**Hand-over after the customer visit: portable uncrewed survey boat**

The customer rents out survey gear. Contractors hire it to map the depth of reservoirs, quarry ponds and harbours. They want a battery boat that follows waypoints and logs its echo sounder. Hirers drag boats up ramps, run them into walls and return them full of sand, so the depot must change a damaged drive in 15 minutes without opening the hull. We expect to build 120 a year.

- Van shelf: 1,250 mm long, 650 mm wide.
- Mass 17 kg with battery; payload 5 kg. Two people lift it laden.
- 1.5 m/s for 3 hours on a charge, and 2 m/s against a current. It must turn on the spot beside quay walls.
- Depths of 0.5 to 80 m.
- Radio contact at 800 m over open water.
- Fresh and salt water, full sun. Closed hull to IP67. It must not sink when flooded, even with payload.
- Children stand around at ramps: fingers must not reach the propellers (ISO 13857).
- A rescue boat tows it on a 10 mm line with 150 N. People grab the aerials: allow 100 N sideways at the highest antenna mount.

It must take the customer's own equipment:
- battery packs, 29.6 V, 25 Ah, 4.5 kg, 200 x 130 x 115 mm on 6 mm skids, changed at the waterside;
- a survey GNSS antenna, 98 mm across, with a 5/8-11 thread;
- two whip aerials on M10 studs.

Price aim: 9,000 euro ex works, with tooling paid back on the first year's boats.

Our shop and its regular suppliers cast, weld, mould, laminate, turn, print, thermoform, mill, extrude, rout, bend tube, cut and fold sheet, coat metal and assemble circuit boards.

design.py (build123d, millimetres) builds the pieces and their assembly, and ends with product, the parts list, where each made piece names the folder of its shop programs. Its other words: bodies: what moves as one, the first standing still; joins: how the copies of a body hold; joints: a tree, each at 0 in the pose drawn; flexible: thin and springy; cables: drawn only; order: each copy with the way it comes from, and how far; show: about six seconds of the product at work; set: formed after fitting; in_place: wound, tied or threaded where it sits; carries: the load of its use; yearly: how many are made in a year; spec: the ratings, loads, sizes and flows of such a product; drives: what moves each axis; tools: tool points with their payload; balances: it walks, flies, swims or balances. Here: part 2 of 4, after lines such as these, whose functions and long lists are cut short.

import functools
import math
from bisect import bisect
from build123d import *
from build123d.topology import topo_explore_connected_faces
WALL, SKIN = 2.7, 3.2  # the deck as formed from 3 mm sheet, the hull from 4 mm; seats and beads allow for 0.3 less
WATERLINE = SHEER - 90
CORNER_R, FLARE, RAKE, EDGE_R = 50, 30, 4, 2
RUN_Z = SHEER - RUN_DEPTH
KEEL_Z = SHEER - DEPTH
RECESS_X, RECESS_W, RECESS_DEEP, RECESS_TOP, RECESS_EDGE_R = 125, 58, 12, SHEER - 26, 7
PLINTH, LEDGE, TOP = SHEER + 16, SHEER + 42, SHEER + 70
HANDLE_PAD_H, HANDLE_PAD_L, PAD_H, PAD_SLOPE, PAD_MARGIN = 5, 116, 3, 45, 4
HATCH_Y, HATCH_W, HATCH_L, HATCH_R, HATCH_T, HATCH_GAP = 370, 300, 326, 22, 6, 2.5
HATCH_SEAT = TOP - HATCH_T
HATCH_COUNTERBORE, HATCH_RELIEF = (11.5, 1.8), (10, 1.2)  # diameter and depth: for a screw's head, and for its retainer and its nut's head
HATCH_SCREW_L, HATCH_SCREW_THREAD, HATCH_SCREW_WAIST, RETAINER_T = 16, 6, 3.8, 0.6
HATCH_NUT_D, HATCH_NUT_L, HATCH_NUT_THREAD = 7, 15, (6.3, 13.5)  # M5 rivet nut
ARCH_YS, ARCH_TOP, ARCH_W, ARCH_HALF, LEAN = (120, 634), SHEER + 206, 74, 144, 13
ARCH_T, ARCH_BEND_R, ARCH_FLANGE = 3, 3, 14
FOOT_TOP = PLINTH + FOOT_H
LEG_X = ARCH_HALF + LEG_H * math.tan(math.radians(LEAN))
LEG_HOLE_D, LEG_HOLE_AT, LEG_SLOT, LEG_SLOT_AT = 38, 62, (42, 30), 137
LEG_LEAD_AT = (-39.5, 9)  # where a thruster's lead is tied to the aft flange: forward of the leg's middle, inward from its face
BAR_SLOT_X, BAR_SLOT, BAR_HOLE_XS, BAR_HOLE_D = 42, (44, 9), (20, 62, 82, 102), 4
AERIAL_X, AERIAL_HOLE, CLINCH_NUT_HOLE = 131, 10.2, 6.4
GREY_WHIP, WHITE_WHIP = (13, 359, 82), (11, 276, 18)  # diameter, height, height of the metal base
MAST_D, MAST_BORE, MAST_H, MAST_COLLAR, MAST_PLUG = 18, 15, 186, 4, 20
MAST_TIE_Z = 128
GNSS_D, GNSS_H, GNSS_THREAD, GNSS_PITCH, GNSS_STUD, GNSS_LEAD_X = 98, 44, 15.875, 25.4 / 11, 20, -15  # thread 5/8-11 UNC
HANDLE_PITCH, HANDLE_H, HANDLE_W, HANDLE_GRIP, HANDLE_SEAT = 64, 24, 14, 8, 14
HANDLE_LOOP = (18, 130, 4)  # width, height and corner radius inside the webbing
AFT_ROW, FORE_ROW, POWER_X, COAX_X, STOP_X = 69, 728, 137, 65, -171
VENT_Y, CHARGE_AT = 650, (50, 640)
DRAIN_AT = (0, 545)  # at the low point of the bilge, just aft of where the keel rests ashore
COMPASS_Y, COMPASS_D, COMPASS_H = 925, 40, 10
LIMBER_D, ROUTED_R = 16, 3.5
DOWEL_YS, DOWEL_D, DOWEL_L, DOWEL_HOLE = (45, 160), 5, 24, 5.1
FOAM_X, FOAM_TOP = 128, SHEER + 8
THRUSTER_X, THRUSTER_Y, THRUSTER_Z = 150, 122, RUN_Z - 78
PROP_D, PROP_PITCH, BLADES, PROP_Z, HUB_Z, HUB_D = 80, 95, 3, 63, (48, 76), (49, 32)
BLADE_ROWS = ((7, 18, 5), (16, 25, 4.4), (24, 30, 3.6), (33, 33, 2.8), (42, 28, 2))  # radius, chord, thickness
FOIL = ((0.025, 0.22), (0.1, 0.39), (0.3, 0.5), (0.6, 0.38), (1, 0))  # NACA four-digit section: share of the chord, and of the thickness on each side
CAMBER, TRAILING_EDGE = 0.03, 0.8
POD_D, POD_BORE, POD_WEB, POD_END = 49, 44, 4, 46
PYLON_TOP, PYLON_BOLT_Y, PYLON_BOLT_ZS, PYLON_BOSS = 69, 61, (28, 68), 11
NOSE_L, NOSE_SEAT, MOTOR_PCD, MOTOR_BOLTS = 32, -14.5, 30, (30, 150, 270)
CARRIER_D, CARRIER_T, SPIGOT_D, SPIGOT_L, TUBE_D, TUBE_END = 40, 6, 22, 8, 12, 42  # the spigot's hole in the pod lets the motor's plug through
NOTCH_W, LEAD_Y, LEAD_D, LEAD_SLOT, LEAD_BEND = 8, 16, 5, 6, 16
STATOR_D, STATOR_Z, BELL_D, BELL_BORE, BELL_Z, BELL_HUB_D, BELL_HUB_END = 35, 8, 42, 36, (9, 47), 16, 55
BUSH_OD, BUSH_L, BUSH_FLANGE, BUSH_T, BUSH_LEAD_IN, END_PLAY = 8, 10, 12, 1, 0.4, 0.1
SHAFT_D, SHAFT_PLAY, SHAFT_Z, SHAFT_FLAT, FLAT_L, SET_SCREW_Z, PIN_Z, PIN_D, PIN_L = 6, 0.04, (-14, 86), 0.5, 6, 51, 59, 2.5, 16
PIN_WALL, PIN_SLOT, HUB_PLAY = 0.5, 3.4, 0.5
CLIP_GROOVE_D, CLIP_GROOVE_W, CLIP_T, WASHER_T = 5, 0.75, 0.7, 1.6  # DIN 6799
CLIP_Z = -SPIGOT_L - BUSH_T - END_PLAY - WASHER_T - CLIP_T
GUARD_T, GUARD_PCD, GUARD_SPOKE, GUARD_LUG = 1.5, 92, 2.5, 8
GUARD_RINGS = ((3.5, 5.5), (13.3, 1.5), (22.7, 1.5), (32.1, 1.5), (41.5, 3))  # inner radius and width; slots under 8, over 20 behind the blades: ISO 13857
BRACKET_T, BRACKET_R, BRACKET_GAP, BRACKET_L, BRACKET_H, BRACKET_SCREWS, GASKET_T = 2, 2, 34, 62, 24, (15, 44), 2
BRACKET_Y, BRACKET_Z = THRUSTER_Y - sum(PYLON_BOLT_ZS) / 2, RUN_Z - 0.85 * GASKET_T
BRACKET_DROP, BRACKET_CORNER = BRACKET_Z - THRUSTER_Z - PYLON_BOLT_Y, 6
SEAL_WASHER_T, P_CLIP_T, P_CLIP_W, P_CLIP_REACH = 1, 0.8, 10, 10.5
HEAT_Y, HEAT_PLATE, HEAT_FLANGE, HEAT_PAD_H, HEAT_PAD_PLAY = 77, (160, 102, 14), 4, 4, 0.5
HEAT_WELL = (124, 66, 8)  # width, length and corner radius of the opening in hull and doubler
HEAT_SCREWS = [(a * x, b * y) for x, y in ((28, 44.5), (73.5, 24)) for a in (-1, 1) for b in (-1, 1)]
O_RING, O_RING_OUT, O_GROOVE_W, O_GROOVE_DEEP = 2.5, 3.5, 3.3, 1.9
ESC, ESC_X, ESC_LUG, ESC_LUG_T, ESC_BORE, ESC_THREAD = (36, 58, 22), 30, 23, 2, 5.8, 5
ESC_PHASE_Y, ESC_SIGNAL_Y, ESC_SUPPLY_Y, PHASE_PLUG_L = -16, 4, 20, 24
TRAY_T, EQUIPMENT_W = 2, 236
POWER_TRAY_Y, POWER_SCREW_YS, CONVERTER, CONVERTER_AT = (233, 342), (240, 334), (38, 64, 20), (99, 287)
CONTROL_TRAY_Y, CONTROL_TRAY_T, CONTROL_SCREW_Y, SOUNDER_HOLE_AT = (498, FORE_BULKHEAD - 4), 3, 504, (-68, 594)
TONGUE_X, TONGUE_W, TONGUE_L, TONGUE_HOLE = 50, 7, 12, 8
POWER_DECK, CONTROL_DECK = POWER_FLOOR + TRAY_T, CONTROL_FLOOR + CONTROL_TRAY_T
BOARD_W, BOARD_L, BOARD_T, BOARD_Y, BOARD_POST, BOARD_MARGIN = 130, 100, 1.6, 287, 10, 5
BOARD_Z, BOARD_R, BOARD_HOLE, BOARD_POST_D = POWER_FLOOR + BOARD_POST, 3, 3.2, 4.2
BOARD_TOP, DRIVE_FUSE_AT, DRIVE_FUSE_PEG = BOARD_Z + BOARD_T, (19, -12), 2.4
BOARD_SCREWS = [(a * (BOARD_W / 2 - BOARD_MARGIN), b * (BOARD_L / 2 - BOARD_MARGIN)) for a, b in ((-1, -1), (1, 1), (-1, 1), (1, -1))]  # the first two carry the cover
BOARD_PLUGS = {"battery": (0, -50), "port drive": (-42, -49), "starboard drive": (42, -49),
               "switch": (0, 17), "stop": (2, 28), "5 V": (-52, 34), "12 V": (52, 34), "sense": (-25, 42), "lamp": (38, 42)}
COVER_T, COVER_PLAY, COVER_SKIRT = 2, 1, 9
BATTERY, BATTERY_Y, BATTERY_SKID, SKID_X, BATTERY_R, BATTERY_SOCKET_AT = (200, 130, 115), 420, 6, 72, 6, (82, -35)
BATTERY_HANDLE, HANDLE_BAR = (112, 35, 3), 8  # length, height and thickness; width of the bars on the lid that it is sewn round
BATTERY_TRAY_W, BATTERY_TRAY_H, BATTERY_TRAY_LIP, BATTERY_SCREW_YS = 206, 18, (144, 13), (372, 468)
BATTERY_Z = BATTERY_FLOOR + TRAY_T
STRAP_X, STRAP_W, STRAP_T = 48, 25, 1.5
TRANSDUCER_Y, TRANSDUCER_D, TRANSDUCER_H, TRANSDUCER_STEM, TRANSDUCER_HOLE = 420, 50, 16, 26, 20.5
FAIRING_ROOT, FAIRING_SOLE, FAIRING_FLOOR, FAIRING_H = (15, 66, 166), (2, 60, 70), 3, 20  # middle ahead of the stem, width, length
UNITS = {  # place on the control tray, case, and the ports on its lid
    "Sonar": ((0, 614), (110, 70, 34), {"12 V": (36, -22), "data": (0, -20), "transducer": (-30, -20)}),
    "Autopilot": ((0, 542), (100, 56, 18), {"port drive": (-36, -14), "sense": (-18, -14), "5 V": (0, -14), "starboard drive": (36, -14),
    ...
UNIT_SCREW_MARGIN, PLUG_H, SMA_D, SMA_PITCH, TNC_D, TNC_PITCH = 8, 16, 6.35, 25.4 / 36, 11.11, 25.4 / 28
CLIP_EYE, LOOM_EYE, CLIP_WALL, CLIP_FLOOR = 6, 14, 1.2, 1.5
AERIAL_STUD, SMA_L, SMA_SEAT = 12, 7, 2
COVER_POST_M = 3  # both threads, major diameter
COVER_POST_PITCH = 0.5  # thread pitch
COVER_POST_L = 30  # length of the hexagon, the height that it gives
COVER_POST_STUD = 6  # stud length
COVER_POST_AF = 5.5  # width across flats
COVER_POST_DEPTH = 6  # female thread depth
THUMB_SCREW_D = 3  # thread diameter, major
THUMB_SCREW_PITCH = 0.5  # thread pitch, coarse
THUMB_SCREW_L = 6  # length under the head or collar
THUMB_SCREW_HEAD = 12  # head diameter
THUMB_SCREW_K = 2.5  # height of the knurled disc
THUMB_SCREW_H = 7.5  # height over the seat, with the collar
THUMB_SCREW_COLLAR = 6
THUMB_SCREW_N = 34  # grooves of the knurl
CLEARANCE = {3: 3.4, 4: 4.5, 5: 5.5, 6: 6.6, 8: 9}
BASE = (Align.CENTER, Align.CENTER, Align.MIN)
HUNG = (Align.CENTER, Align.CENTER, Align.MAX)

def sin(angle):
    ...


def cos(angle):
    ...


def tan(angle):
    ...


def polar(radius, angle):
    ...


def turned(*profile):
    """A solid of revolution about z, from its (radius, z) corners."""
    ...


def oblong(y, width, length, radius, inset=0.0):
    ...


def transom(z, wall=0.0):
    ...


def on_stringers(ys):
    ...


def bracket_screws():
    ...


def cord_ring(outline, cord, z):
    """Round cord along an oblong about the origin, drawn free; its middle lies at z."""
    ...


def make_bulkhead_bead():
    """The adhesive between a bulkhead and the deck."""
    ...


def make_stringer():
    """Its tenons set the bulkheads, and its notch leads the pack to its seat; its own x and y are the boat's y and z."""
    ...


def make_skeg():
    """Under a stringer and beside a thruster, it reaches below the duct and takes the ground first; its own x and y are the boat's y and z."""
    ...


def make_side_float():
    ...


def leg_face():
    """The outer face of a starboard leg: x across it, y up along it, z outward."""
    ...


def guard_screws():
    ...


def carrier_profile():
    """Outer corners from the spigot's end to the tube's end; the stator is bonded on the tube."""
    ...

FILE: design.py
def make_stator_carrier():
    bore = BUSH_OD / 2
    with BuildPart() as carrier:
        add(turned((bore, BUSH_LEAD_IN - SPIGOT_L), (bore + BUSH_LEAD_IN, -SPIGOT_L), *carrier_profile(), (bore + BUSH_LEAD_IN, TUBE_END), (bore, TUBE_END - BUSH_LEAD_IN)))
        with BuildSketch():
            with Locations(*[polar(MOTOR_PCD / 2, angle) for angle in MOTOR_BOLTS]):
                Circle(1.5)
            with Locations((0, LEAD_Y - NOTCH_W / 2)):
                SlotOverall(CARRIER_D, NOTCH_W, rotation=90, align=(Align.MIN, Align.CENTER))
        extrude(amount=CARRIER_T, mode=Mode.SUBTRACT)
    return carrier.part


def shaft_profile():
    """Corners from the nose to the M5 end, with the thread's relief."""
    r, neck = (SHAFT_D - SHAFT_PLAY) / 2, HUB_Z[1] - 4
    return [(r - 0.5, SHAFT_Z[0]), (r, SHAFT_Z[0] + 0.5), (r, neck - 0.4), (r - 0.4, neck), (1.9, neck), (1.9, neck + 2), (2.5, neck + 2), (2.5, SHAFT_Z[1] - 0.6), (1.9, SHAFT_Z[1])]


def make_shaft():
    with BuildPart() as shaft:
        add(turned((0, SHAFT_Z[0]), *shaft_profile(), (0, SHAFT_Z[1])))
        with Locations((0, 0, CLIP_Z)):
            add(turned((CLIP_GROOVE_D / 2, 0), (SHAFT_D, 0), (SHAFT_D, CLIP_GROOVE_W), (CLIP_GROOVE_D / 2, CLIP_GROOVE_W)), mode=Mode.SUBTRACT)
        with Locations((0, SHAFT_D - SHAFT_FLAT, SET_SCREW_Z)):
            Box(SHAFT_D, SHAFT_D, FLAT_L, mode=Mode.SUBTRACT)
        with Locations(Location((0, 0, PIN_Z), (90, 0, 0))):
            Hole(PIN_D / 2)
    return shaft.part


def blade_section(chord, thickness):
    """A cambered foil with its nose toward -x and its back toward -y."""
    face, back = ([((share - 0.5) * chord, side * (half * thickness + share * TRAILING_EDGE / 2) - 4 * CAMBER * chord * share * (1 - share)) for share, half in FOIL] for side in (1, -1))
    with BuildSketch() as foil:
        with BuildLine():
            Spline(*reversed(face), (-chord / 2, 0), *back)
            Line(back[-1], face[-1])
        make_face()
    return foil.face()


def make_starboard_propeller():
    """It turns clockwise, seen from astern, to drive the boat ahead. The nut seats it on the pin, clear of the bell."""
    sections = [Plane.YZ.offset(radius) * Location((0, PROP_Z, 0), (0, 0, math.degrees(math.atan2(PROP_PITCH, 2 * math.pi * radius)))) * blade_section(chord, thickness)
                for radius, chord, thickness in BLADE_ROWS]
    with BuildPart() as blade:
        loft(sections)
        Cylinder(PROP_D / 2, 4 * PROP_Z, mode=Mode.INTERSECT)
    with BuildPart() as screw:
        with BuildSketch(Plane.XZ):  # the hub carries on the line of the pod
            with BuildLine():
                flank = TangentArc((HUB_D[0] / 2, HUB_Z[0]), (HUB_D[1] / 2, HUB_Z[1]), tangent=(0, 1))
                Polyline(flank @ 1, (0, HUB_Z[1]), (0, HUB_Z[0]), flank @ 0)
            make_face()
        revolve(axis=Axis.Z)
        with PolarLocations(0, BLADES):
            add(blade.part)
        Cylinder(SHAFT_D / 2 + 0.1, HUB_Z[1], align=BASE, mode=Mode.SUBTRACT)
        Cylinder(BELL_HUB_D / 2 + 2 * HUB_PLAY, BELL_HUB_END + HUB_PLAY, align=BASE, mode=Mode.SUBTRACT)
        with Locations((0, 0, BELL_HUB_END + HUB_PLAY)):
            Cone(SHAFT_D / 2 + 0.8, SHAFT_D / 2, 0.8, align=BASE, mode=Mode.SUBTRACT)
        Box(PIN_SLOT, PIN_L + 2 * HUB_PLAY, PIN_Z + PIN_D / 2, align=BASE, mode=Mode.SUBTRACT)
    return screw.part


def make_port_propeller():
    with BuildPart() as screw:
        add(mirror(make_starboard_propeller(), Plane.YZ, mode=Mode.PRIVATE))
    return screw.part


def make_guard():
    with BuildPart() as guard:
        with BuildSketch():
            for radius, width in reversed(GUARD_RINGS):
                Circle(radius + width)
                Circle(radius, mode=Mode.SUBTRACT)
            with PolarLocations(GUARD_PCD / 2, len(guard_screws())):
                Rectangle(GUARD_PCD / 2 - GUARD_RINGS[0][0] - 1, GUARD_SPOKE, align=(Align.MAX, Align.CENTER))
            with Locations(*guard_screws()):
                Circle(GUARD_LUG / 2)
                Circle(CLEARANCE[3] / 2, mode=Mode.SUBTRACT)
        extrude(amount=GUARD_T)
    return guard.part


def make_thruster_bracket():
    """A channel under the hull; the pylon slides in between its cheeks."""
    with BuildPart() as bracket:
        with BuildSketch(Plane.XZ):
            for inset, radius, mode in ((0, BRACKET_R + BRACKET_T, Mode.ADD), (BRACKET_T, BRACKET_R, Mode.SUBTRACT)):
                with Locations((0, -inset)):
                    RectangleRounded(BRACKET_GAP + 2 * (BRACKET_T - inset), 3 * BRACKET_H, radius, align=(Align.CENTER, Align.MAX), mode=mode)
        extrude(amount=BRACKET_L / 2, both=True)
        with BuildSketch(Plane.YZ) as cheek:
            Rectangle(BRACKET_L, BRACKET_H, align=(Align.CENTER, Align.MAX))
            fillet(cheek.vertices().group_by(Axis.Y)[0], BRACKET_CORNER)
            with Locations(*[(THRUSTER_Y - z - BRACKET_Y, -BRACKET_DROP) for z in PYLON_BOLT_ZS]):
                Circle(CLEARANCE[5] / 2, mode=Mode.SUBTRACT)
        extrude(amount=BRACKET_GAP, both=True, mode=Mode.INTERSECT)
        with Locations(*bracket_screws()):
            Hole(CLEARANCE[5] / 2, BRACKET_T)
    return bracket.part


def make_bracket_gasket():
    with BuildPart() as gasket:
        with BuildSketch():
            RectangleRounded(BRACKET_GAP - 2 * BRACKET_R, BRACKET_L, 3)
            with Locations(*bracket_screws()):
                Circle(CLEARANCE[5] / 2, mode=Mode.SUBTRACT)
        extrude(amount=GASKET_T)
    return gasket.part


# ---------------------------------------------------------------- trays and board


def unit_screws(case):
    """Two tapped holes in the base of a cased unit, on its longer axis."""
    width, length, _ = case
    return [(s * (width / 2 - UNIT_SCREW_MARGIN), 0) if width > length else (0, s * (length / 2 - UNIT_SCREW_MARGIN)) for s in (-1, 1)]


def converter_screws():
    return [(s * CONVERTER_AT[0] + x, CONVERTER_AT[1] + y) for s in (-1, 1) for x, y in unit_screws(CONVERTER)]


def control_tray_screws():
    return [(at[0] + x, at[1] + y) for at, case, _ in UNITS.values() for x, y in unit_screws(case)]


def controller_screws():
    return [(s * ESC_X + e * ESC_LUG, 0) for s in (-1, 1) for e in (-1, 1)]


def heat_pad(outside=0.0):
    return oblong(0, *HEAT_WELL, HEAT_PAD_PLAY - outside)


def o_ring_path(inset=0.0):
    return oblong(0, *HEAT_WELL, inset - O_RING_OUT)


def make_heat_plate():
    """Its underside lies in the water; its pad rises through the hull and carries the speed controllers, on thermal paste."""
    with BuildPart() as plate:
        extrude(heat_pad(), amount=-HEAT_PAD_H)
        chamfer(plate.edges().group_by(Axis.Z)[-1], HEAT_PAD_PLAY)
        extrude(Pos(0, 0, -HEAT_PAD_H) * oblong(0, *HEAT_PLATE), amount=-HEAT_FLANGE)
        extrude(Pos(0, 0, -HEAT_PAD_H) * (o_ring_path(-O_GROOVE_W / 2) - o_ring_path(O_GROOVE_W / 2)), amount=O_GROOVE_DEEP, dir=(0, 0, -1), mode=Mode.SUBTRACT)
        with Locations(*HEAT_SCREWS):
            Hole(CLEARANCE[4] / 2)
        with Locations(*controller_screws()):
            Hole(1.5, ESC_BORE)  # M3
    return plate.part


def make_heat_plate_seal():
    return cord_ring(o_ring_path(), O_RING, O_RING / 2 - O_GROOVE_DEEP)


def make_power_tray():
    with BuildPart() as tray:
        with BuildSketch():
            add(oblong(sum(POWER_TRAY_Y) / 2, EQUIPMENT_W, POWER_TRAY_Y[1] - POWER_TRAY_Y[0], 10))
            with Locations(*on_stringers(POWER_SCREW_YS)):
                Circle(CLEARANCE[4] / 2, mode=Mode.SUBTRACT)
            with Locations(*converter_screws()):
                Circle(CLEARANCE[3] / 2, mode=Mode.SUBTRACT)
            with Locations(*[(x, BOARD_Y + y) for x, y in BOARD_SCREWS]):
                Circle(BOARD_POST_D / 2, mode=Mode.SUBTRACT)  # for a clinch standoff
        extrude(amount=TRAY_T)
    return tray.part


def make_board_cover():
    """A roof against drips and hands; on the battery's side it comes down past the board, elsewhere the leads pass under its skirt."""
    inside = BOARD_W + 2 * COVER_PLAY, BOARD_L + 2 * COVER_PLAY, BOARD_R + COVER_PLAY
    with BuildPart() as cover:
        extrude(Pos(0, 0, COVER_T) * oblong(0, *inside, -COVER_T), amount=-COVER_T - COVER_POST_L - 2 * BOARD_T)
        fillet(cover.edges().group_by(Axis.Z)[-1], COVER_T)
        extrude(oblong(0, *inside), amount=-2 * COVER_POST_L, mode=Mode.SUBTRACT)
        with Locations((0, BOARD_L / 2 - BOARD_MARGIN, -COVER_SKIRT)):
            Box(2 * BOARD_W, 2 * BOARD_L, COVER_POST_L, align=(Align.CENTER, Align.MAX, Align.MAX), mode=Mode.SUBTRACT)
        with Locations(*BOARD_SCREWS[:2]):
            Hole(CLEARANCE[3] / 2)
    return cover.part


def make_control_tray():
    """Its tongues slide into the forward bulkhead, so that its only screws stand under the hatch."""
    aft, fore = CONTROL_TRAY_Y
    with BuildPart() as tray:
        with BuildSketch() as outline:
            add(oblong((aft + fore) / 2, EQUIPMENT_W, fore - aft, 10))
            with Locations(*[(s * TONGUE_X, fore) for s in (-1, 1)]):
                SlotOverall(2 * TONGUE_L, TONGUE_W, rotation=90)
            fillet([v for v in outline.vertices() if abs(v.Y - fore) < 0.01 and abs(v.X) < TONGUE_X + TONGUE_W], ROUTED_R)
            with Locations(SOUNDER_HOLE_AT):
                Circle(LIMBER_D / 2, mode=Mode.SUBTRACT)
            with Locations((0, fore - 20)):
                SlotOverall(150, 20, mode=Mode.SUBTRACT)
            with Locations(*on_stringers([CONTROL_SCREW_Y])):
                Circle(CLEARANCE[4] / 2, mode=Mode.SUBTRACT)
            with Locations(*control_tray_screws()):
                Circle(CLEARANCE[3] / 2, mode=Mode.SUBTRACT)
        extrude(amount=CONTROL_TRAY_T)
    return tray.part


def battery_tray_lips():
    """Between the stringers the tray runs on past the pack, to hold the straps."""
    return oblong(BATTERY_Y, BATTERY_TRAY_LIP[0], BATTERY[1] + 2 * BATTERY_TRAY_LIP[1], 6)


def battery_tray_cutouts():
    """Strap slots, a window over the transducer's nut, and the screw holes."""
    with BuildSketch() as cutouts:
        with Locations(*[(s * STRAP_X, BATTERY_Y + e * (BATTERY[1] / 2 + 2)) for s in (-1, 1) for e in (-1, 1)]):
            RectangleRounded(STRAP_W + 3, 5, 1)
        with Locations((0, TRANSDUCER_Y)):
            RectangleRounded(56, 70, 10)
        with Locations(*on_stringers(BATTERY_SCREW_YS)):
            Circle(CLEARANCE[4] / 2)
    return cutouts.sketch


def make_battery_tray():
    with BuildPart() as tray:
        with BuildSketch(Plane.XZ.offset(-BATTERY_Y)):
            for inset, mode in ((0, Mode.ADD), (TRAY_T, Mode.SUBTRACT)):
                with Locations((0, inset)):
                    RectangleRounded(BATTERY_TRAY_W - 2 * inset, 3 * BATTERY_TRAY_H, 2 * TRAY_T - inset, align=(Align.CENTER, Align.MIN), mode=mode)
            Rectangle(BATTERY_TRAY_W, BATTERY_TRAY_H, align=(Align.CENTER, Align.MIN), mode=Mode.INTERSECT)
        extrude(amount=BATTERY[1] / 2, both=True)
        extrude(battery_tray_lips(), amount=TRAY_T)
        extrude(battery_tray_cutouts(), amount=TRAY_T, mode=Mode.SUBTRACT)
    return tray.part


def make_power_board():
    with BuildPart() as board:
        with BuildSketch():
            RectangleRounded(BOARD_W, BOARD_L, BOARD_R)
            with Locations(*BOARD_SCREWS):
                Circle(BOARD_HOLE / 2, mode=Mode.SUBTRACT)
            with Locations(*[(s * DRIVE_FUSE_AT[0], DRIVE_FUSE_AT[1]) for s in (-1, 1)]):
                Circle(DRIVE_FUSE_PEG / 2, mode=Mode.SUBTRACT)
        extrude(amount=BOARD_T)
    return board.part


# ---------------------------------------------------------------- bought fasteners


def hexagon(across_flats, height, bore):
    with BuildPart() as nut:
        with BuildSketch():
            RegularPolygon(across_flats / 2, 6, major_radius=False)
            Circle(bore / 2, mode=Mode.SUBTRACT)
        extrude(amount=height)
    return nut.part


def ring(outside, bore, z0, z1):
    return turned((bore / 2, z0), (outside / 2, z0), (outside / 2, z1), (bore / 2, z1))


def socket_screw(d, length, head, key):
    """head: its corners from the shank up to the top."""
    with BuildPart() as screw:
        add(turned((0, -length), (0.4 * d, -length), (d / 2, 0.1 * d - length), *head, (0, head[-1][1])))
        with BuildSketch(Plane.XY.offset(head[-1][1])):
            RegularPolygon(key / 2, 6, major_radius=False)
        extrude(amount=-0.35 * d, mode=Mode.SUBTRACT)
    return screw.part


def make_cap_screw(d, length):
    head, key = {3: (5.5, 2.5), 5: (8.5, 4)}[d]
    return socket_screw(d, length, [(d / 2, 0), (head / 2, 0), (head / 2, 0.9 * d), (0.45 * head, d)], key)


def make_button_screw(d, length):
    head, key = {3: (5.7, 2), 4: (7.6, 2.5), 5: (9.5, 3), 6: (10.5, 4), 8: (14, 5)}[d]
    return socket_screw(d, length, [(d / 2, 0), (head / 2, 0), (head / 2, 0.08 * d), (0.43 * head, 0.26 * d), (0.42 * d, 0.55 * d)], key)


def make_hatch_screw():
    """Captive: its waist slides through the retainer until the thread is free of the nut."""
    head, waist, tip = HATCH_COUNTERBORE[0] / 2 - 0.25, HATCH_SCREW_WAIST / 2, -HATCH_SCREW_L
    with BuildPart() as screw:
        add(turned((0, tip), (2, tip), (2.5, tip + 0.5), (2.5, tip + HATCH_SCREW_THREAD), (waist, tip + HATCH_SCREW_THREAD), (waist, 0), (head, 0), (head, 1.8), (head - 2, 2.6), (0, 2.6)))
        with Locations((0, 0, 1.1)):
            Box(1.8, 2 * head, 2, align=BASE, mode=Mode.SUBTRACT)
    return screw.part


def make_hatch_nut():
    """A rivet nut with a closed end, as the screws stand outside the seal; drawn as set, with its collar under the deck."""
    r, (neck, floor) = HATCH_NUT_D / 2, HATCH_NUT_THREAD
    return turned((0, -HATCH_NUT_L), (r - 0.5, -HATCH_NUT_L), (r, 0.5 - HATCH_NUT_L), (r, -WALL - 1.5), (4.7, -WALL - 1.5), (4.7, -WALL), (r, -WALL), (r, 0), (4, 0), (4, 0.5),
                  (2.8, 0.5), (2.8, -neck), (2.5, -neck), (2.5, -floor), (0, -floor))


def make_thumb_screw_screw():
    top = (Align.CENTER, Align.CENTER, Align.MAX)
    with BuildPart() as screw:
        with Locations((0, 0, THUMB_SCREW_H)):
            Cylinder(THUMB_SCREW_HEAD / 2, THUMB_SCREW_K, align=top)
        chamfer(screw.edges(), THUMB_SCREW_K * 0.12)
        with Locations((0, 0, THUMB_SCREW_H - THUMB_SCREW_K / 2)), PolarLocations(THUMB_SCREW_HEAD / 2, THUMB_SCREW_N):
            Box(0.6, 0.6, THUMB_SCREW_K, rotation=(0, 0, 45), mode=Mode.SUBTRACT)  # straight knurl
        with Locations((0, 0, THUMB_SCREW_H - THUMB_SCREW_K / 2)):
            Cylinder(THUMB_SCREW_COLLAR / 2, THUMB_SCREW_H - THUMB_SCREW_K / 2, align=top)
        Cylinder(THUMB_SCREW_D / 2, THUMB_SCREW_L, align=top)
        chamfer(screw.faces().sort_by(Axis.Z)[0].edges(), THUMB_SCREW_PITCH * 0.6)
    return screw.part


def make_dowel():
    with BuildPart() as dowel:
        Cylinder(DOWEL_D / 2, DOWEL_L, align=BASE)
        chamfer(dowel.edges().filter_by(GeomType.CIRCLE), 0.5)
    return dowel.part


def make_set_screw(d, length):
    return socket_screw(d, length, [(d / 2, 0)], d / 2)


def make_locknut(d):
    across_flats, body, height = {5: (8, 4.7, 6.2), 6: (10, 5.2, 7)}[d]
    with BuildPart() as nut:
        add(hexagon(across_flats, body, d))
        add(ring(0.9 * across_flats, d, body, height))
    return nut.part


def make_drive_pin():
    """ISO 8752, drawn as it sits in its drilled hole; free, it is 0.3 to 0.4 larger."""
    with BuildPart() as pin:
        Cylinder(PIN_D / 2, PIN_L, align=BASE)
        chamfer(pin.edges().filter_by(GeomType.CIRCLE), PIN_WALL / 2)
        Hole(PIN_D / 2 - PIN_WALL)
        Box(PIN_D, 0.3, PIN_L, align=(Align.MIN, Align.CENTER, Align.MIN), mode=Mode.SUBTRACT)
    return pin.part


def make_clinch_nut():
    return turned((2.5, -0.9), (3.2, -0.9), (3.2, 0), (4.35, 0), (4.35, 2), (2.5, 2))


def make_shaft_clip():
    with BuildPart() as clip:
        add(ring(11, CLIP_GROOVE_D, 0, CLIP_T))
        Box(6, 4.1, 2 * CLIP_T, align=(Align.MIN, Align.CENTER, Align.CENTER), mode=Mode.SUBTRACT)
    return clip.part


def make_cover_post_standoff():
    up, down = (Align.CENTER, Align.CENTER, Align.MIN), (Align.CENTER, Align.CENTER, Align.MAX)
    with BuildPart() as standoff:
        Cylinder(0.59 * COVER_POST_AF, COVER_POST_L, align=up)
        chamfer(standoff.edges().filter_by(GeomType.CIRCLE), 0.08 * COVER_POST_AF)  # turned ends, which cut the hexagon's corners
        with BuildSketch():
            RegularPolygon(COVER_POST_AF / 2, 6, major_radius=False, rotation=30)
        extrude(amount=COVER_POST_L, mode=Mode.INTERSECT)
        with Locations((0, 0, COVER_POST_L)):
            Cylinder(COVER_POST_M / 2, COVER_POST_DEPTH, align=down, mode=Mode.SUBTRACT)  # female thread, at its major diameter
        Cylinder(COVER_POST_M / 2 - 0.65 * COVER_POST_PITCH, 1.5 * COVER_POST_PITCH, align=down)  # undercut
        with Locations((0, 0, -1.5 * COVER_POST_PITCH)):
            Cylinder(COVER_POST_M / 2, COVER_POST_STUD - 1.5 * COVER_POST_PITCH, align=down)  # stud
        chamfer(standoff.edges().group_by(Axis.Z)[0], 0.6 * COVER_POST_PITCH)
    return standoff.part


def make_cable_clip(eye):
    rise = CLIP_FLOOR + eye / 2
    with BuildPart() as clip:
        Box(eye + 8, eye + 8, CLIP_WALL, align=BASE)
        with BuildSketch(Plane.XZ):
            Rectangle(eye + 2 * CLIP_WALL, rise, align=(Align.CENTER, Align.MIN))
            with Locations((0, rise)):
                Circle(eye / 2 + CLIP_WALL)
                Circle(eye / 2, mode=Mode.SUBTRACT)
                Rectangle(0.4 * eye, eye, align=(Align.CENTER, Align.MIN), mode=Mode.SUBTRACT)
        extrude(amount=2.5, both=True)
    return clip.part


def make_p_clip():
    """Drawn closed, with its screw on z and the lead along y."""
    loop = LEAD_D / 2 + P_CLIP_T
    with BuildPart() as clip:
        with BuildSketch():
            SlotOverall(2 * P_CLIP_REACH + P_CLIP_W, P_CLIP_W)
            with Locations((P_CLIP_W / 2, 0)):
                Rectangle(P_CLIP_REACH + P_CLIP_W / 2, P_CLIP_W, align=(Align.MAX, Align.CENTER), mode=Mode.INTERSECT)
            Circle(2.65, mode=Mode.SUBTRACT)
        extrude(amount=2 * P_CLIP_T)
        with Locations(Location((-P_CLIP_REACH, 0, loop), (90, 0, 0))):
            Cylinder(loop, P_CLIP_W)
            Hole(LEAD_D / 2)
    return clip.part


def make_leg_tie():
    """Drawn closed through a leg's round hole, about its aft flange and the thruster's lead; x runs forward from the leg's middle, y inward from its face."""
    hole, flange, (x, y) = 0.2 - LEG_HOLE_D / 2, -ARCH_W / 2, LEG_LEAD_AT
    lead = x - LEAD_D / 2
    with BuildPart() as tie:
        with BuildSketch() as band:
            Polygon((hole, 0), (hole, ARCH_T), (flange + ARCH_T, ARCH_FLANGE), (flange - 1, ARCH_FLANGE), (lead, y + 1.5), (lead, y - 1.5), (flange + 2, 0), align=None)
            inside = band.face()
            offset(amount=1.1)
            add(inside, mode=Mode.SUBTRACT)
        extrude(amount=1.8, both=True)
        with Locations((flange + 1, ARCH_FLANGE + 2.6)):
            Box(5, 4, 5)
    return tie.part


def make_mast_tie():
    """Drawn closed round the mast and the antenna's lead."""
    with BuildPart() as tie:
        for grow, mode in ((1.1, Mode.ADD), (0, Mode.SUBTRACT)):
            with BuildSketch():
                with BuildLine():
                    lead, mast = 2.3 + grow, MAST_D / 2 + grow
                    angle = math.degrees(math.acos((mast - lead) / -GNSS_LEAD_X))
                    back = CenterArc((0, 0), mast, angle - 180, 360 - 2 * angle)
                    front = CenterArc((GNSS_LEAD_X, 0), lead, 180 - angle, 2 * angle)
                    Line(back @ 1, front @ 0)
                    Line(front @ 1, back @ 0)
                make_face()
            extrude(amount=3.6, mode=mode)
        with Locations((0, MAST_D / 2 + 2.6, 1.8)):
            Box(5, 4, 5)
    return tie.part


# ---------------------------------------------------------------- bought deck fittings and aerials


def fitting(thread, reach, *head):
    """A panel fitting: a threaded barrel under the panel's face, and the corners of its head above it."""
    return turned((0, -reach), (thread / 2 - 0.5, -reach), (thread / 2, 0.5 - reach), (thread / 2, 0), *head, (0, head[-1][1]))


def make_thruster_socket():
    return fitting(16, 18, (10.5, 0), (10.5, 3), (8, 3), (8, 12))


def make_thruster_plug():
    return turned((8, 5), (10, 5), (10, 15), (8.5, 17), (6, 17), (6, 29), (0, 29), (0, 12), (8, 12))


def make_plug_boot():
    return turned((0, 29), (5.5, 29), (5.5, 36), (3.5, 40), (0, 40))


def make_charge_cap():
    return turned((8, 5), (10, 5), (10, 13), (8.5, 14.5), (0, 14.5), (0, 12), (8, 12))


def make_coax_socket():
    """TNC bulkhead socket; its lead leaves the barrel's end, and passes hole and nut ahead of it."""
    with BuildPart() as socket:
        add(fitting(12, 18, (6, 3), (TNC_D / 2, 3), (TNC_D / 2, 16)))
        add(hexagon(15, 3, 10))
    return socket.part


def make_coax_plug():
    return turned((TNC_D / 2, 10), (7.2, 10), (7.2, 19), (3.5, 21), (3.5, 25), (4.5, 25), (4.5, 29), (0, 29), (0, 16), (TNC_D / 2, 16))


def make_main_switch():
    return fitting(16, 26, (9.5, 0), (9.5, 6), (8, 8), (6, 8), (6, 12), (5, 13))


def make_stop_button():
    return fitting(16, 26, (9.5, 0), (9.5, 3), (6, 3), (6, 7), (9.5, 8), (9.5, 15), (8, 19), (4, 21))


def make_status_lamp():
    return fitting(10, 14, (6, 0), (6, 3), (5, 3), (5, 15), (4, 18), (2, 19))


def make_vent():
    with BuildPart() as vent:
        add(fitting(12, 10, (8.5, 0), (8.5, 6), (7, 7.5)))
        Cylinder(3.5, 10, align=HUNG, mode=Mode.SUBTRACT)
    return vent.part


def make_drain_plug():
    """Its head is low, with a slot for a coin."""
    with BuildPart() as plug:
        add(fitting(16, 10, (11, 0), (11, 1.5), (8, 4)))
        with Locations((0, 0, 1.5)):
            Box(2.5, 14, 3, align=BASE, mode=Mode.SUBTRACT)
    return plug.part


def make_compass():
    r = COMPASS_D / 2
    return fitting(12, 11, (r, 0), (r, COMPASS_H - 4), (r - 2, COMPASS_H - 1), (r - 6, COMPASS_H))


def make_transducer():
    r = TRANSDUCER_D / 2
    return fitting(20, TRANSDUCER_STEM, (r, 0), (r, TRANSDUCER_H - 8), (r - 2, TRANSDUCER_H - 2), (r - 6, TRANSDUCER_H))


def radome(d, height, base):
    return turned((0, base), (d / 2, base), (d / 2, height - 9), (d / 2 + 0.6, height - 9), (d / 2 + 0.6, height - 1), (d / 2 - 1, height), (0, height))


def aerial_mount(*head):
    """An M10 stud that ends in an SMA socket, and the corners of its head."""
    with BuildPart() as mount:
        add(fitting(10, AERIAL_STUD, *head))
        Cylinder(SMA_D / 2, AERIAL_STUD + SMA_L, align=HUNG)
    return mount.part


def make_grey_whip_base():
    top = GREY_WHIP[2]
    return aerial_mount((6.2, 0), (6.2, 14), (4.2, 16), (4.2, top - 22), (5.8, top - 20), (5.8, top))


def make_white_whip_base():
    return aerial_mount((6.5, 0), (6.5, 7), (5.5, 7), (5.5, 9), (6.2, 9), (6.2, WHITE_WHIP[2]))


def make_spare_mount():
    return aerial_mount((6.2, 0), (6.2, 2), (TNC_D / 2, 2), (TNC_D / 2, 12))


def make_mount_cap():
    return turned((TNC_D / 2, 3), (6.8, 3), (6.8, 14), (5.5, 16), (0, 16), (0, 12), (TNC_D / 2, 12))


def make_socket_cap():
    return turned((SMA_D / 2, 0), (4, 0), (4, 6), (3.5, 6.5), (0, 6.5), (0, 5), (SMA_D / 2, 5))


def make_gnss_base():
    with BuildPart() as base:
        add(turned((GNSS_THREAD / 2, 0), (10, 0), (10, 3), (18, 6), (19, 12), (12, 12), (12, GNSS_STUD + 5), (0, GNSS_STUD + 5), (0, GNSS_STUD + 2), (GNSS_THREAD / 2, GNSS_STUD + 2)))
        with Locations((GNSS_LEAD_X, 0, SMA_SEAT - SMA_L)):
            Cylinder(SMA_D / 2, 2 * SMA_L, align=BASE)
    return base.part


def make_gnss_dome():
    r = GNSS_D / 2
    with BuildPart() as dome:
        with BuildSketch(Plane.XZ):
            with BuildLine():
                Polyline((0, GNSS_H), (0, GNSS_STUD + 5), (12, GNSS_STUD + 5), (12, 12), (22, 12))
                Spline((22, 12), (r - 14, 18), (r, 27), tangents=((1, 0.4), (0, 1)))
                Spline((r, 27), (r - 14, GNSS_H - 7), (0, GNSS_H), tangents=((0, 1), (-1, 0)))
            make_face()
        revolve(axis=Axis.Z)
    return dome.part


# ---------------------------------------------------------------- bought motors and electrics


def make_stator():
    """Potted, with twelve poles; its lead leaves along the axis from a lug, which clocks it in the carrier's notch."""
    with BuildPart() as stator:
        add(ring(STATOR_D, TUBE_D, STATOR_Z, TUBE_END))
        with Locations((0, 0, STATOR_Z + 3)):
            with PolarLocations(STATOR_D / 2, 12, 15):
                Box(2, 1.6, TUBE_END - STATOR_Z - 6, align=BASE, mode=Mode.SUBTRACT)
        with Locations((0, LEAD_Y, 0.5)):
            Cylinder(NOTCH_W / 2 - 0.3, STATOR_Z - 0.5, align=BASE)
    return stator.part


def make_rotor():
    """The bell, with fourteen magnets."""
    wall, bore = TUBE_END + BUSH_T + END_PLAY, SHAFT_D / 2
    with BuildPart() as bell:
        add(turned((BELL_BORE / 2, BELL_Z[0]), (BELL_D / 2, BELL_Z[0]), (BELL_D / 2, BELL_Z[1]), (BELL_HUB_D / 2, BELL_Z[1]),
                   (BELL_HUB_D / 2, BELL_HUB_END), (bore, BELL_HUB_END), (bore, wall), (BELL_BORE / 2, wall)))
        with Locations((0, 0, BELL_Z[0])):
            with PolarLocations(BELL_BORE / 2, 14):
                Box(3, 1.5, wall - BELL_Z[0] - 2, align=BASE, mode=Mode.SUBTRACT)
        with Locations((0, 0, wall)):
            with PolarLocations(13.5, 5):
                Cylinder(3, BELL_Z[1] - wall, align=BASE, mode=Mode.SUBTRACT)
        with Locations(Location((0, 0, SET_SCREW_Z), (-90, 0, 0))):
            Cylinder(2, BELL_HUB_D, align=BASE, mode=Mode.SUBTRACT)
    return bell.part


def make_bush():
    bore, tip = SHAFT_D / 2, BUSH_T - BUSH_L
    return turned((bore, tip), (BUSH_OD / 2 - 0.3, tip), (BUSH_OD / 2, tip + 0.5), (BUSH_OD / 2, 0), (BUSH_FLANGE / 2, 0), (BUSH_FLANGE / 2, BUSH_T), (bore, BUSH_T))


def cased(case, ports=None):
    """A sealed case with two M3 holes in its base, and sockets on its lid."""
    width, length, height = case
    with BuildPart() as unit:
        Box(width, length, height, align=BASE)
        fillet(unit.edges().filter_by(Axis.Z), 4)
        chamfer(unit.edges().group_by(Axis.Z)[-1], 1)
        with Locations(*unit_screws(case)):
            Cylinder(1.5, 8, align=BASE, mode=Mode.SUBTRACT)
        for name, (x, y) in (ports or {}).items():
            with Locations((x, y, height)):
                if "aerial" in name:
                    Cylinder(SMA_D / 2, SMA_L, align=BASE)
                else:
                    Cylinder(6, 2, align=BASE)
                    Cylinder(4, 8, mode=Mode.SUBTRACT)
    return unit.part


def phase_socket():
    return Pos(0, ESC_PHASE_Y, ESC[2] + 4)


def signal_socket():
    return Pos(0, ESC_SIGNAL_Y, ESC[2] + 2)

def make_speed_controller():
    """Its flat base is its cooling face."""
    with BuildPart() as controller:
        Box(*ESC, align=BASE)
        fillet(controller.edges().filter_by(Axis.Z), 4)
        chamfer(controller.edges().group_by(Axis.Z)[-1], 1)
        with BuildSketch():
            RectangleRounded(2 * ESC_LUG + 10, 20, 4)
            with GridLocations(2 * ESC_LUG, 1, 2, 1):
                Circle(CLEARANCE[3] / 2, mode=Mode.SUBTRACT)
        extrude(amount=ESC_LUG_T)
        for socket, boss, thread, depth in ((phase_socket(), 14, 12, 8), (signal_socket(), 12, 8, 6)):
            with Locations(socket):
                Cylinder(boss / 2, 4, align=HUNG)
                Cylinder(thread / 2, depth, align=HUNG, mode=Mode.SUBTRACT)
    return controller.part


def make_phase_plug():
    return fitting(12, 7, (7, 0), (7, 10), (6, 10), (6, 18), (4, PHASE_PLUG_L))


def make_signal_plug():
    return fitting(8, 5, (5, 0), (5, 6), (4.5, 6), (4.5, 11), (3, PLUG_H))


def make_aerial_plug():
    with BuildPart() as plug:
        add(hexagon(8, 8, SMA_D))
        add(turned((0, 5), (3.5, 5), (3.5, 9), (2.3, 9), (2.3, PLUG_H), (0, PLUG_H)))
    return plug.part


def battery_socket(side):
    """On the pack's lid: to port for the boat's supply, to starboard for charging."""
    return Pos(side * BATTERY_SOCKET_AT[0], BATTERY_SOCKET_AT[1], BATTERY_SKID + BATTERY[2] + 3)


def make_battery():
    width, length, height = BATTERY
    with BuildPart() as pack:
        with Locations((0, 0, BATTERY_SKID)):
            Box(width, length, height, align=BASE)
        fillet(pack.edges().filter_by(lambda e: e.center().Z > BATTERY_SKID + 1), BATTERY_R)
        with Locations((-SKID_X, 0), (SKID_X, 0)):
            Box(12, length - 10, BATTERY_SKID, align=BASE)
        with Locations(*[(0, s * (BATTERY_HANDLE[0] / 2 - BATTERY_HANDLE[2] - HANDLE_BAR / 2), BATTERY_SKID + height) for s in (-1, 1)]):
            Box(STRAP_W + HANDLE_BAR, HANDLE_BAR, 2 * BATTERY_HANDLE[2], align=BASE)
            Box(STRAP_W, HANDLE_BAR, BATTERY_HANDLE[2], align=BASE, mode=Mode.SUBTRACT)
        for side, thread in ((-1, 16), (1, 12)):
            with Locations(battery_socket(side)):
                Cylinder(thread / 2 + 1.5, 4, align=HUNG)
                Cylinder(thread / 2, 10, align=HUNG, mode=Mode.SUBTRACT)
    return pack.part


def make_battery_handle():
    """A loop of doubled webbing, whose ends are sewn into eyes round the bars on the pack's lid."""
    length, height, thickness = BATTERY_HANDLE
    with BuildPart() as handle:
        with BuildSketch(Plane.YZ):
            RectangleRounded(length, 2 * height, 20)
            RectangleRounded(length - 2 * thickness, 2 * (height - thickness), 20 - thickness, mode=Mode.SUBTRACT)
            Rectangle(length, height, align=(Align.CENTER, Align.MAX), mode=Mode.SUBTRACT)
            with Locations(*[(s * (length / 2 - thickness - HANDLE_BAR / 2), 1.5 * thickness) for s in (-1, 1)]):
                Rectangle(HANDLE_BAR + 2 * thickness, 3 * thickness)
                Rectangle(HANDLE_BAR, thickness, mode=Mode.SUBTRACT)
        extrude(amount=STRAP_W / 2, both=True)
    return handle.part


def make_battery_plug():
    return fitting(16, 8, (9.5, 0), (9.5, 12), (8, 12), (8, 24), (6.5, 32))


def make_strap():
    """Webbing round the pack and under the tray."""
    length, height = BATTERY[1], TRAY_T + BATTERY_SKID + BATTERY[2]
    with BuildPart() as strap:
        for grow, mode in ((STRAP_T, Mode.ADD), (0, Mode.SUBTRACT)):
            with BuildSketch(Plane.YZ) as loop:
                with Locations((0, height / 2)):
                    Rectangle(length + 2 * grow, height + 2 * grow)
                fillet(loop.vertices().group_by(Axis.Y)[-1], BATTERY_R + grow)
            extrude(amount=STRAP_W / 2, both=True, mode=mode)
    return strap.part


def make_handle_loop():
    """Webbing round a handle's grip, for a gloved hand; drawn pulled up."""
    width, height, radius = HANDLE_LOOP
    with BuildPart() as loop:
        with BuildSketch(Plane.XZ):
            with Locations((0, HANDLE_H - HANDLE_GRIP + height / 2)):
                RectangleRounded(width + 2 * STRAP_T, height + 2 * STRAP_T, radius + STRAP_T)
                RectangleRounded(width, height, radius, mode=Mode.SUBTRACT)
        extrude(amount=STRAP_W / 2, both=True)
    return loop.part


def make_buckle():
    """A cam buckle, sewn to the strap's end."""
    with BuildPart() as buckle:
        Box(STRAP_W + 6, 30, 8, align=BASE)
        fillet(buckle.edges().filter_by(Axis.X).group_by(Axis.Z)[-1], 3)
        Box(STRAP_W, 30, STRAP_T, align=BASE, mode=Mode.SUBTRACT)
    return buckle.part


# ---------------------------------------------------------------- places

SIDES = (-1, 1)  # port, starboard
FLIP = Rot(180, 0, 0)
UPRIGHT = Rot(90, 0, 0)  # a panel across the boat
LENGTHWISE = Location(Plane.YZ)  # a panel along the boat
THRUSTERS = [Location((s * THRUSTER_X, THRUSTER_Y, THRUSTER_Z), (90, 0, 0)) for s in SIDES]
BRACKETS = [Location((s * THRUSTER_X, BRACKET_Y, BRACKET_Z)) for s in SIDES]
LEGS = [Location((s * LEG_X, y, FOOT_TOP), (0, 0, 90 - 90 * s)) for y in ARCH_YS for s in SIDES]
AERIALS = [Location((s * AERIAL_X, y, ARCH_TOP)) for y in ARCH_YS for s in SIDES]
POWER_SOCKETS = [Location((s * POWER_X, AFT_ROW, PLINTH)) for s in SIDES]
COAX_SOCKETS = [Location((s * COAX_X, y, PLINTH)) for y in (AFT_ROW, FORE_ROW) for s in SIDES]
SWITCH, STOP = Location((0, AFT_ROW, PLINTH)), Location((STOP_X, AFT_ROW, PLINTH))
LAMP, VENT, COMPASS = Location((0, FORE_ROW, PLINTH)), Location((0, VENT_Y, PLINTH)), Location((0, COMPASS_Y, PLINTH + PAD_H))
CHARGE = Location((*CHARGE_AT, PLINTH))
DRAIN = Location((*DRAIN_AT, KEEL_Z)) * FLIP
FAIRING = Location((0, TRANSDUCER_Y, KEEL_Z)) * FLIP
TRANSDUCER = FAIRING * Pos(0, 0, FAIRING_FLOOR)
MAST = Location((0, ARCH_YS[0], ARCH_TOP))
GNSS = MAST * Pos(0, 0, MAST_H)
HATCH = Location((0, HATCH_Y, HATCH_SEAT))
PACK = Location((0, BATTERY_Y, BATTERY_Z))
PACK_LID = PACK * Pos(0, 0, BATTERY_SKID + BATTERY[2])
KEEL_COOLER = Location((0, HEAT_Y, RUN_Z + HEAT_PAD_H))
CONTROLLERS = [KEEL_COOLER * Pos(s * ESC_X, 0) for s in SIDES]
BOARD = Location((0, BOARD_Y, BOARD_TOP))
IDLE_SOCKET, *AERIAL_SOCKETS = [place * Pos(0, 0, -AERIAL_STUD - SMA_SEAT) * FLIP for place in AERIALS]
GNSS_SOCKET = GNSS * Pos(GNSS_LEAD_X, 0) * FLIP
BEHIND_WALL, BEHIND_SKIN = Pos(0, 0, -WALL) * FLIP, Pos(0, 0, -SKIN) * FLIP
TRANSOM_CLIP_X, TRANSOM_CLIP_Z, LEG_CLIP_AT, LOOM_X, LOOM_CLIP_YS = 143, WATERLINE - 4, 98, FOAM_X + 14, (360, 490)
TRANSOM_CLIPS = [Location((s * TRANSOM_CLIP_X, transom(TRANSOM_CLIP_Z) + RECESS_DEEP, TRANSOM_CLIP_Z), (90 + RAKE, 0, 0)) for s in SIDES]
LOOM_CLIPS = [Location((s * LOOM_X, y, FOAM_TOP)) for s in SIDES for y in LOOM_CLIP_YS]
CHEEK = BRACKET_GAP / 2 + BRACKET_T
PYLON_BOLTS = [t * Location((0, PYLON_BOLT_Y, z), (0, 90 * s, 0)) for s, t in zip(SIDES, THRUSTERS) for z in PYLON_BOLT_ZS]
P_CLIPS = [place * FLIP * Location((0, 0, CHEEK), (0, 0, 90)) for place in PYLON_BOLTS]  # on the inboard cheek, with the loop upward


def in_leg(leg, along, forward, inward):
    """A place inside a leg: up along its face, forward of its middle, inward from its web; z points inboard, y up the leg."""
    side = SIDES[leg % 2]
    return LEGS[leg] * Location(leg_face()) * Pos(side * forward, along, -ARCH_T - inward) * Rot(0, 180, 0)


LEG_CLIPS = [in_leg(leg, LEG_CLIP_AT, 0, 0) for leg in (2, 3)]
LEG_TIES = [in_leg(leg, LEG_HOLE_AT, 0, -ARCH_T) * Rot(90, 0, 0) * Rot(0, 180 * leg, 0) for leg in (0, 1)]


def ports(aerial):
    return [Location((at[0] + x, at[1] + y, CONTROL_DECK + case[2] + 2)) for at, case, lid in UNITS.values() for name, (x, y) in lid.items() if ("aerial" in name) == aerial]


# ---------------------------------------------------------------- cable runs


def unit_vector(a, b):
    return (Vector(b) - Vector(a)).normalized()


def cable(d, colour, points):
    return {"d": d, "finish": f"{colour} rubber", "through": [["boat", [round(v, 2) for v in point], [round(v, 3) for v in way]] for point, way in points]}


def run(d, colour, *corners):
    """Straight runs, with a bend of four diameters' radius at each corner."""
    points = [(Vector(corners[0]), unit_vector(*corners[:2]))]
    for before, corner, after in zip(corners, corners[1:], corners[2:]):
        come, go = unit_vector(before, corner), unit_vector(corner, after)
        reach = 4 * d * tan(come.get_angle(go) / 2)
        points += [(Vector(corner) - come * reach, come), (Vector(corner) + go * reach, go)]
    return cable(d, colour, [*points, (Vector(corners[-1]), unit_vector(*corners[-2:]))])


def twin(d, *corners):
    """A red and a black core side by side."""
    cores = []
    for colour, shift in (("red", Vector(0.5, 0.5, 0.5) * d), ("black", Vector(-0.5, -0.5, -0.5) * d)):
        path = [Vector(corner) + shift for corner in corners]
        for end, neighbour in ((0, 1), (-1, -2)):
            way = unit_vector(corners[end], corners[neighbour])
            path[end] -= way * shift.dot(way)
        cores.append(run(d, colour, *path))
    return cores


def drape(d, *points):
    """A black cable that hangs free through points; a pair of a point and a direction holds it straight there."""
    spots = [Vector(p[0] if len(p) == 2 else p) for p in points]
    ways = [Vector(p[1]) if len(p) == 2 else unit_vector(spots[k - 1], spots[k]) + unit_vector(spots[k], spots[k + 1]) for k, p in enumerate(points)]
    return cable(d, "black", [(spot, way.normalized()) for spot, way in zip(spots, ways)])


def held(place, way):
    """Two points that keep a cable straight at place."""
    return [(tuple(place.position + Vector(way) * distance), tuple(way)) for distance in (-5, 5)]


def through(clip, sense):
    """Two points that lead a cable through a clip's eye."""
    return held(clip * Pos(0, 0, CLIP_FLOOR + CLIP_EYE / 2), Plane(clip).y_dir * sense)


def coil(place, turns, start, sweep):
    """Spare cable in place's x-y plane; each of turns gives the half width, half height and z of one loop."""
    points, steps = [], round(abs(sweep) / 45)
    for k in range(steps + 1):
        share, angle = k / steps * (len(turns) - 1), start + sweep * k / steps
        a, b = turns[math.floor(share)], turns[math.ceil(share)]
        wide, high, z = (u + (v - u) * (share % 1) for u, v in zip(a, b))
        spot = (place * Pos(wide * cos(angle), high * sin(angle), z)).position
        ahead = (place * Pos(wide * (cos(angle) - sin(angle) * sweep), high * (sin(angle) + cos(angle) * sweep), z)).position
        points.append((tuple(spot), tuple(unit_vector(spot, ahead))))
    return points


def plug(unit, name):
    at, case, lid = UNITS[unit]
    return at[0] + lid[name][0], at[1] + lid[name][1], CONTROL_DECK + case[2] + 2 + PLUG_H


def on_board(name):
    x, y = BOARD_PLUGS[name]
    return x, BOARD_Y + y, BOARD_TOP + 4.5


def level(point, z):
    return point[0], point[1], z


def hop(start, end, z):
    return start, level(start, z), level(end, z), end


def end_of(place, length):
    return tuple((place * Pos(0, 0, length)).position)


def lane(side, k):
    """x and z of a place in the loom that lies on a side float, outside the hatch's opening: in its middle."""
    across, up = polar(4.5 * (k > 0), 60 * k)
    return side * (LOOM_X + across), FOAM_TOP + CLIP_FLOOR + LOOM_EYE / 2 + up


def loomed(side, k, before, after):
    """Up from the last corner of before, forward in the loom, and down to the first corner of after."""
    x, z = lane(side, k)
    return *before, level(before[-1], z), (x, before[-1][1], z), (x, after[0][1], z), level(after[0], z), *after


UP, DOWN, AFT, AHEAD = (0, 0, 1), (0, 0, -1), (0, -1, 0), (0, 1, 0)
UNDER_COVER, UNDER_DECK = BOARD_TOP + 18, PLINTH - 34
LEAD_START = ARCH_TOP - AERIAL_STUD - SMA_SEAT - PLUG_H


def thruster_cable(side, over_stern):
    """From the stator through the nose cone, along the bracket, up the transom, up the arch leg clear of the stop button, and down to its plug."""
    k = SIDES.index(side)
    def on_side(*points):
        return [((side * p[0][0], *p[0][1:]), (side * p[1][0], *p[1][1:])) if len(p) == 2 else (side * p[0], *p[1:]) for p in points]
    x, web, z = THRUSTER_X, THRUSTER_Y + POD_WEB, THRUSTER_Z + LEAD_Y
    nose = on_side(((x, THRUSTER_Y - 0.5, z), AHEAD), ((x, web, z), AHEAD), ((x, web + LEAD_BEND, z + LEAD_BEND), UP), ((x - 10, web + 6, 119), (-0.45, -0.6, 0.66)))
    bracket = [point for clip in P_CLIPS[2 * k:2 * k + 2] for point in held(clip * Pos(-P_CLIP_REACH, 0, LEAD_D / 2 + P_CLIP_T), AFT)]
    rise = on_side(((129, 34, 130), (0.2, -1, 0)), ((139, 14, 147), (0.35, -0.1, 1)))
    tied = held(LEG_TIES[k] * Pos(*LEG_LEAD_AT), (-side * sin(LEAN), 0, cos(LEAN)))
    down = on_side(((146, 75, 368), (-1, -0.4, 0)), ((130, 69, 351), DOWN), ((POWER_X, AFT_ROW, PLINTH + 40), DOWN))
    return drape(LEAD_D, *nose, *bracket, *rise, *through(TRANSOM_CLIPS[k], 1), *on_side(*over_stern, ((186, 75, 299), (-0.4, 0.35, 0.85))), *tied, *down)


def outside_cables():
    aft, fore = ARCH_YS
    mast_coil = coil(Location((-10, aft - 13, 547), (90, 0, 0)), ((23, 39, 0), (32, 46, 1), (27, 42, 4), (33, 47, 5), (19, 32, 8), (29, 44, 9)), 180, 5 * 360 - 90)
    leg_coil = coil(in_leg(1, 119, 0, 0), ((25, 24, 20), (27, 26, 13), (22, 22, 14), (27, 25, 17), (22, 24, 21)), 0, -3 * 360 - 225)
    return [
        thruster_cable(-1, ((137, -5, 216), (147, -10, 255), (165, 11, 279), (183, 38, 287), (189, 57, 288))),
        thruster_cable(1, ((153, -3, 212), (171, -9, 251), (190, 4, 276), (197, 36, 287), (193, 57, 288))),
        drape(4, ((GNSS_LEAD_X, aft, ARCH_TOP + MAST_H - PLUG_H), DOWN), ((GNSS_LEAD_X, aft, ARCH_TOP + MAST_TIE_Z - 2), DOWN), (-25, aft - 9, 572), *mast_coil,
              (-31, aft - 20, 597), (-53, aft - 16, 604), (-69, aft - 14, 589), (-73, aft - 14, 555), (-66, aft - 13, 519), (-48, aft - 12, 497),
              ((-BAR_SLOT_X, aft - 12, ARCH_TOP + 3), DOWN), ((-BAR_SLOT_X, aft - 12, ARCH_TOP - 5), DOWN), ((-60, aft - 12, ARCH_TOP - 21), (-1, 0, 0)),
              ((-115, aft - 14, ARCH_TOP - 21), (-1, 0, 0)), (-141, aft - 15, 428), (-146, aft - 20, 396), (-132, 84, 368), (-108, 73, 349),
              ((-73, AFT_ROW, 330), (1, 0, -0.75)), ((-COAX_X, AFT_ROW, PLINTH + 29), DOWN)),
        drape(3.5, ((COAX_X, AFT_ROW, PLINTH + 29), UP), (62, 71, 328), (72, 79, 351), (101, 92, 371), *leg_coil[2:-2],
              ((AERIAL_X, aft, LEAD_START), UP)),
        drape(3.5, ((-AERIAL_X, fore, LEAD_START), DOWN), (-141, fore, 418), *through(LEG_CLIPS[0], -1), (-150, fore + 14, 363), (-133, fore + 48, 361),
              (-100, FORE_ROW - 10, 362), (-74, FORE_ROW, 336), ((-COAX_X, FORE_ROW, PLINTH + 29), DOWN)),
        drape(3.5, ((AERIAL_X, fore, LEAD_START), DOWN), (141, fore, 418), *through(LEG_CLIPS[1], -1), (162, fore + 6, 336), (156, fore + 32, 310), (138, FORE_ROW - 22, 308),
              (108, FORE_ROW - 4, 319), ((78, FORE_ROW, PLINTH + 42), (-1, 0, 0)), ((COAX_X, FORE_ROW, PLINTH + 29), DOWN)),
    ]


def inside_cables():
    """Only the pack's own two leads come near its way up through the hatch, and they are unplugged first."""
    supply, charge, inlet = end_of(PACK * battery_socket(-1), 32), end_of(PACK * battery_socket(1), PHASE_PLUG_L), on_board("battery")
    loom_x, loom_z = lane(1, 0)
    cables = twin(4.5, supply, level(supply, 314), (-50, 300, 314), (0, 190, 270), (0, 190, inlet[2]), inlet)
    cables += twin(2.2, charge, level(charge, 304), (loom_x, 410, 304), (loom_x, 450, loom_z), (loom_x, 560, loom_z), (116, 584, loom_z), (80, 610, 240),
                   (*CHARGE_AT, 240), end_of(CHARGE, -18))
    for s, name, controller, socket in zip(SIDES, ("port drive", "starboard drive"), CONTROLLERS, POWER_SOCKETS):
        outlet, lid = on_board(name), end_of(controller * Pos(0, ESC_SUPPLY_Y), ESC[2])
        phases, pulses = end_of(controller * phase_socket(), PHASE_PLUG_L), end_of(controller * signal_socket(), PLUG_H)
        cables += [
            *twin(3.5, outlet, (outlet[0], 170, outlet[2]), level(lid, outlet[2]), lid),
            # phase and pulse leads are long enough for the heat plate to be lowered out of the hull and unplugged
            run(5, "black", *hop(phases, (s * 86, AFT_ROW, 174), 228), (s * POWER_X, AFT_ROW, 174), end_of(socket, -18)),
            run(3, "white", *loomed(s, 1, (pulses, level(pulses, 236), (pulses[0], 200, 236), (s * 100, 200, 236)), [plug("Autopilot", name)]))]
    for name, x, fitted in (("switch", -8, SWITCH), ("stop", 8, STOP)):
        start, end = on_board(name), end_of(fitted, -26)
        cables += twin(1.6, start, level(start, UNDER_COVER), (x, BOARD_Y - 10, UNDER_COVER), (x, 215, UNDER_COVER), (2 * x, 102, 218), (end[0], AFT_ROW + 16, 240), level(end, 240), end)

    def converter(side, y):
        return side * CONVERTER_AT[0], CONVERTER_AT[1] + y, POWER_DECK + CONVERTER[2]

    def out_of_cover(name, side):
        start = on_board(name)
        return start, level(start, UNDER_COVER), (side * 82, BOARD_Y + 37, UNDER_COVER)

    for side, name in zip(SIDES, ("5 V", "12 V")):
        cables += twin(1.6, *hop(on_board(name), converter(side, 24), UNDER_COVER))
    cables += twin(1.6, *loomed(-1, 0, [converter(-1, 0)], [plug("Autopilot", "5 V")]))
    for k, unit in enumerate(("Data radio", "GNSS receiver", "Sonar")):
        cables += twin(1.6, *loomed(1, 3 + k, [converter(1, 8 - 10 * k)], [plug(unit, "12 V")]))
    sounder, compass = plug("Sonar", "transducer"), plug("Autopilot", "compass")
    cables += [
        run(3, "white", *loomed(-1, 3, out_of_cover("sense", -1), [plug("Autopilot", "sense")])),
        *twin(1.6, *loomed(1, 2, out_of_cover("lamp", 1), [(70, 580, UNDER_DECK), (0, 680, UNDER_DECK), (0, FORE_ROW, UNDER_DECK), end_of(LAMP, -14)])),
        run(3, "grey", *hop(plug("Autopilot", "GNSS"), plug("GNSS receiver", "data"), 222)),
        run(3, "grey", *hop(plug("Autopilot", "radio"), plug("Data radio", "data"), 222)),
        run(3, "grey", *hop(plug("Autopilot", "receiver"), plug("Control receiver", "data"), 228)),
        run(3, "grey", *hop(plug("Autopilot", "sonar"), plug("Sonar", "data"), 234)),
        run(4, "black", end_of(TRANSDUCER, -TRANSDUCER_STEM), (0, TRANSDUCER_Y, 122), (0, 510, 122), *hop((*SOUNDER_HOLE_AT, 122), sounder, 236)),
        run(3, "grey", compass, level(compass, UNDER_DECK), (compass[0], 760, UNDER_DECK), (0, COMPASS_Y, UNDER_DECK), end_of(COMPASS, -11)),
    ]
    for s, socket, end in zip(SIDES, COAX_SOCKETS[:2], (plug("GNSS receiver", "aerial"), plug("Data radio", "second aerial"))):
        start = end_of(socket, -18)
        cables.append(run(3, "black", *loomed(s, 6, (start, level(start, UNDER_DECK), (start[0], 145, UNDER_DECK), (s * 105, 175, UNDER_DECK)), [end])))
    for socket, start in zip(COAX_SOCKETS[2:], (plug("Data radio", "aerial"), plug("Control receiver", "aerial"))):
        end = end_of(socket, -18)
        cables.append(run(3, "black", start, level(start, UNDER_DECK - 4), (end[0], 675, UNDER_DECK - 4), level(end, UNDER_DECK - 4), end))
    return cables


if __name__ == "__main__":
    side_float, stringer, skeg, dowel, bulkhead_bead = make_side_float(), make_stringer(), make_skeg(), make_dowel(), make_bulkhead_bead()
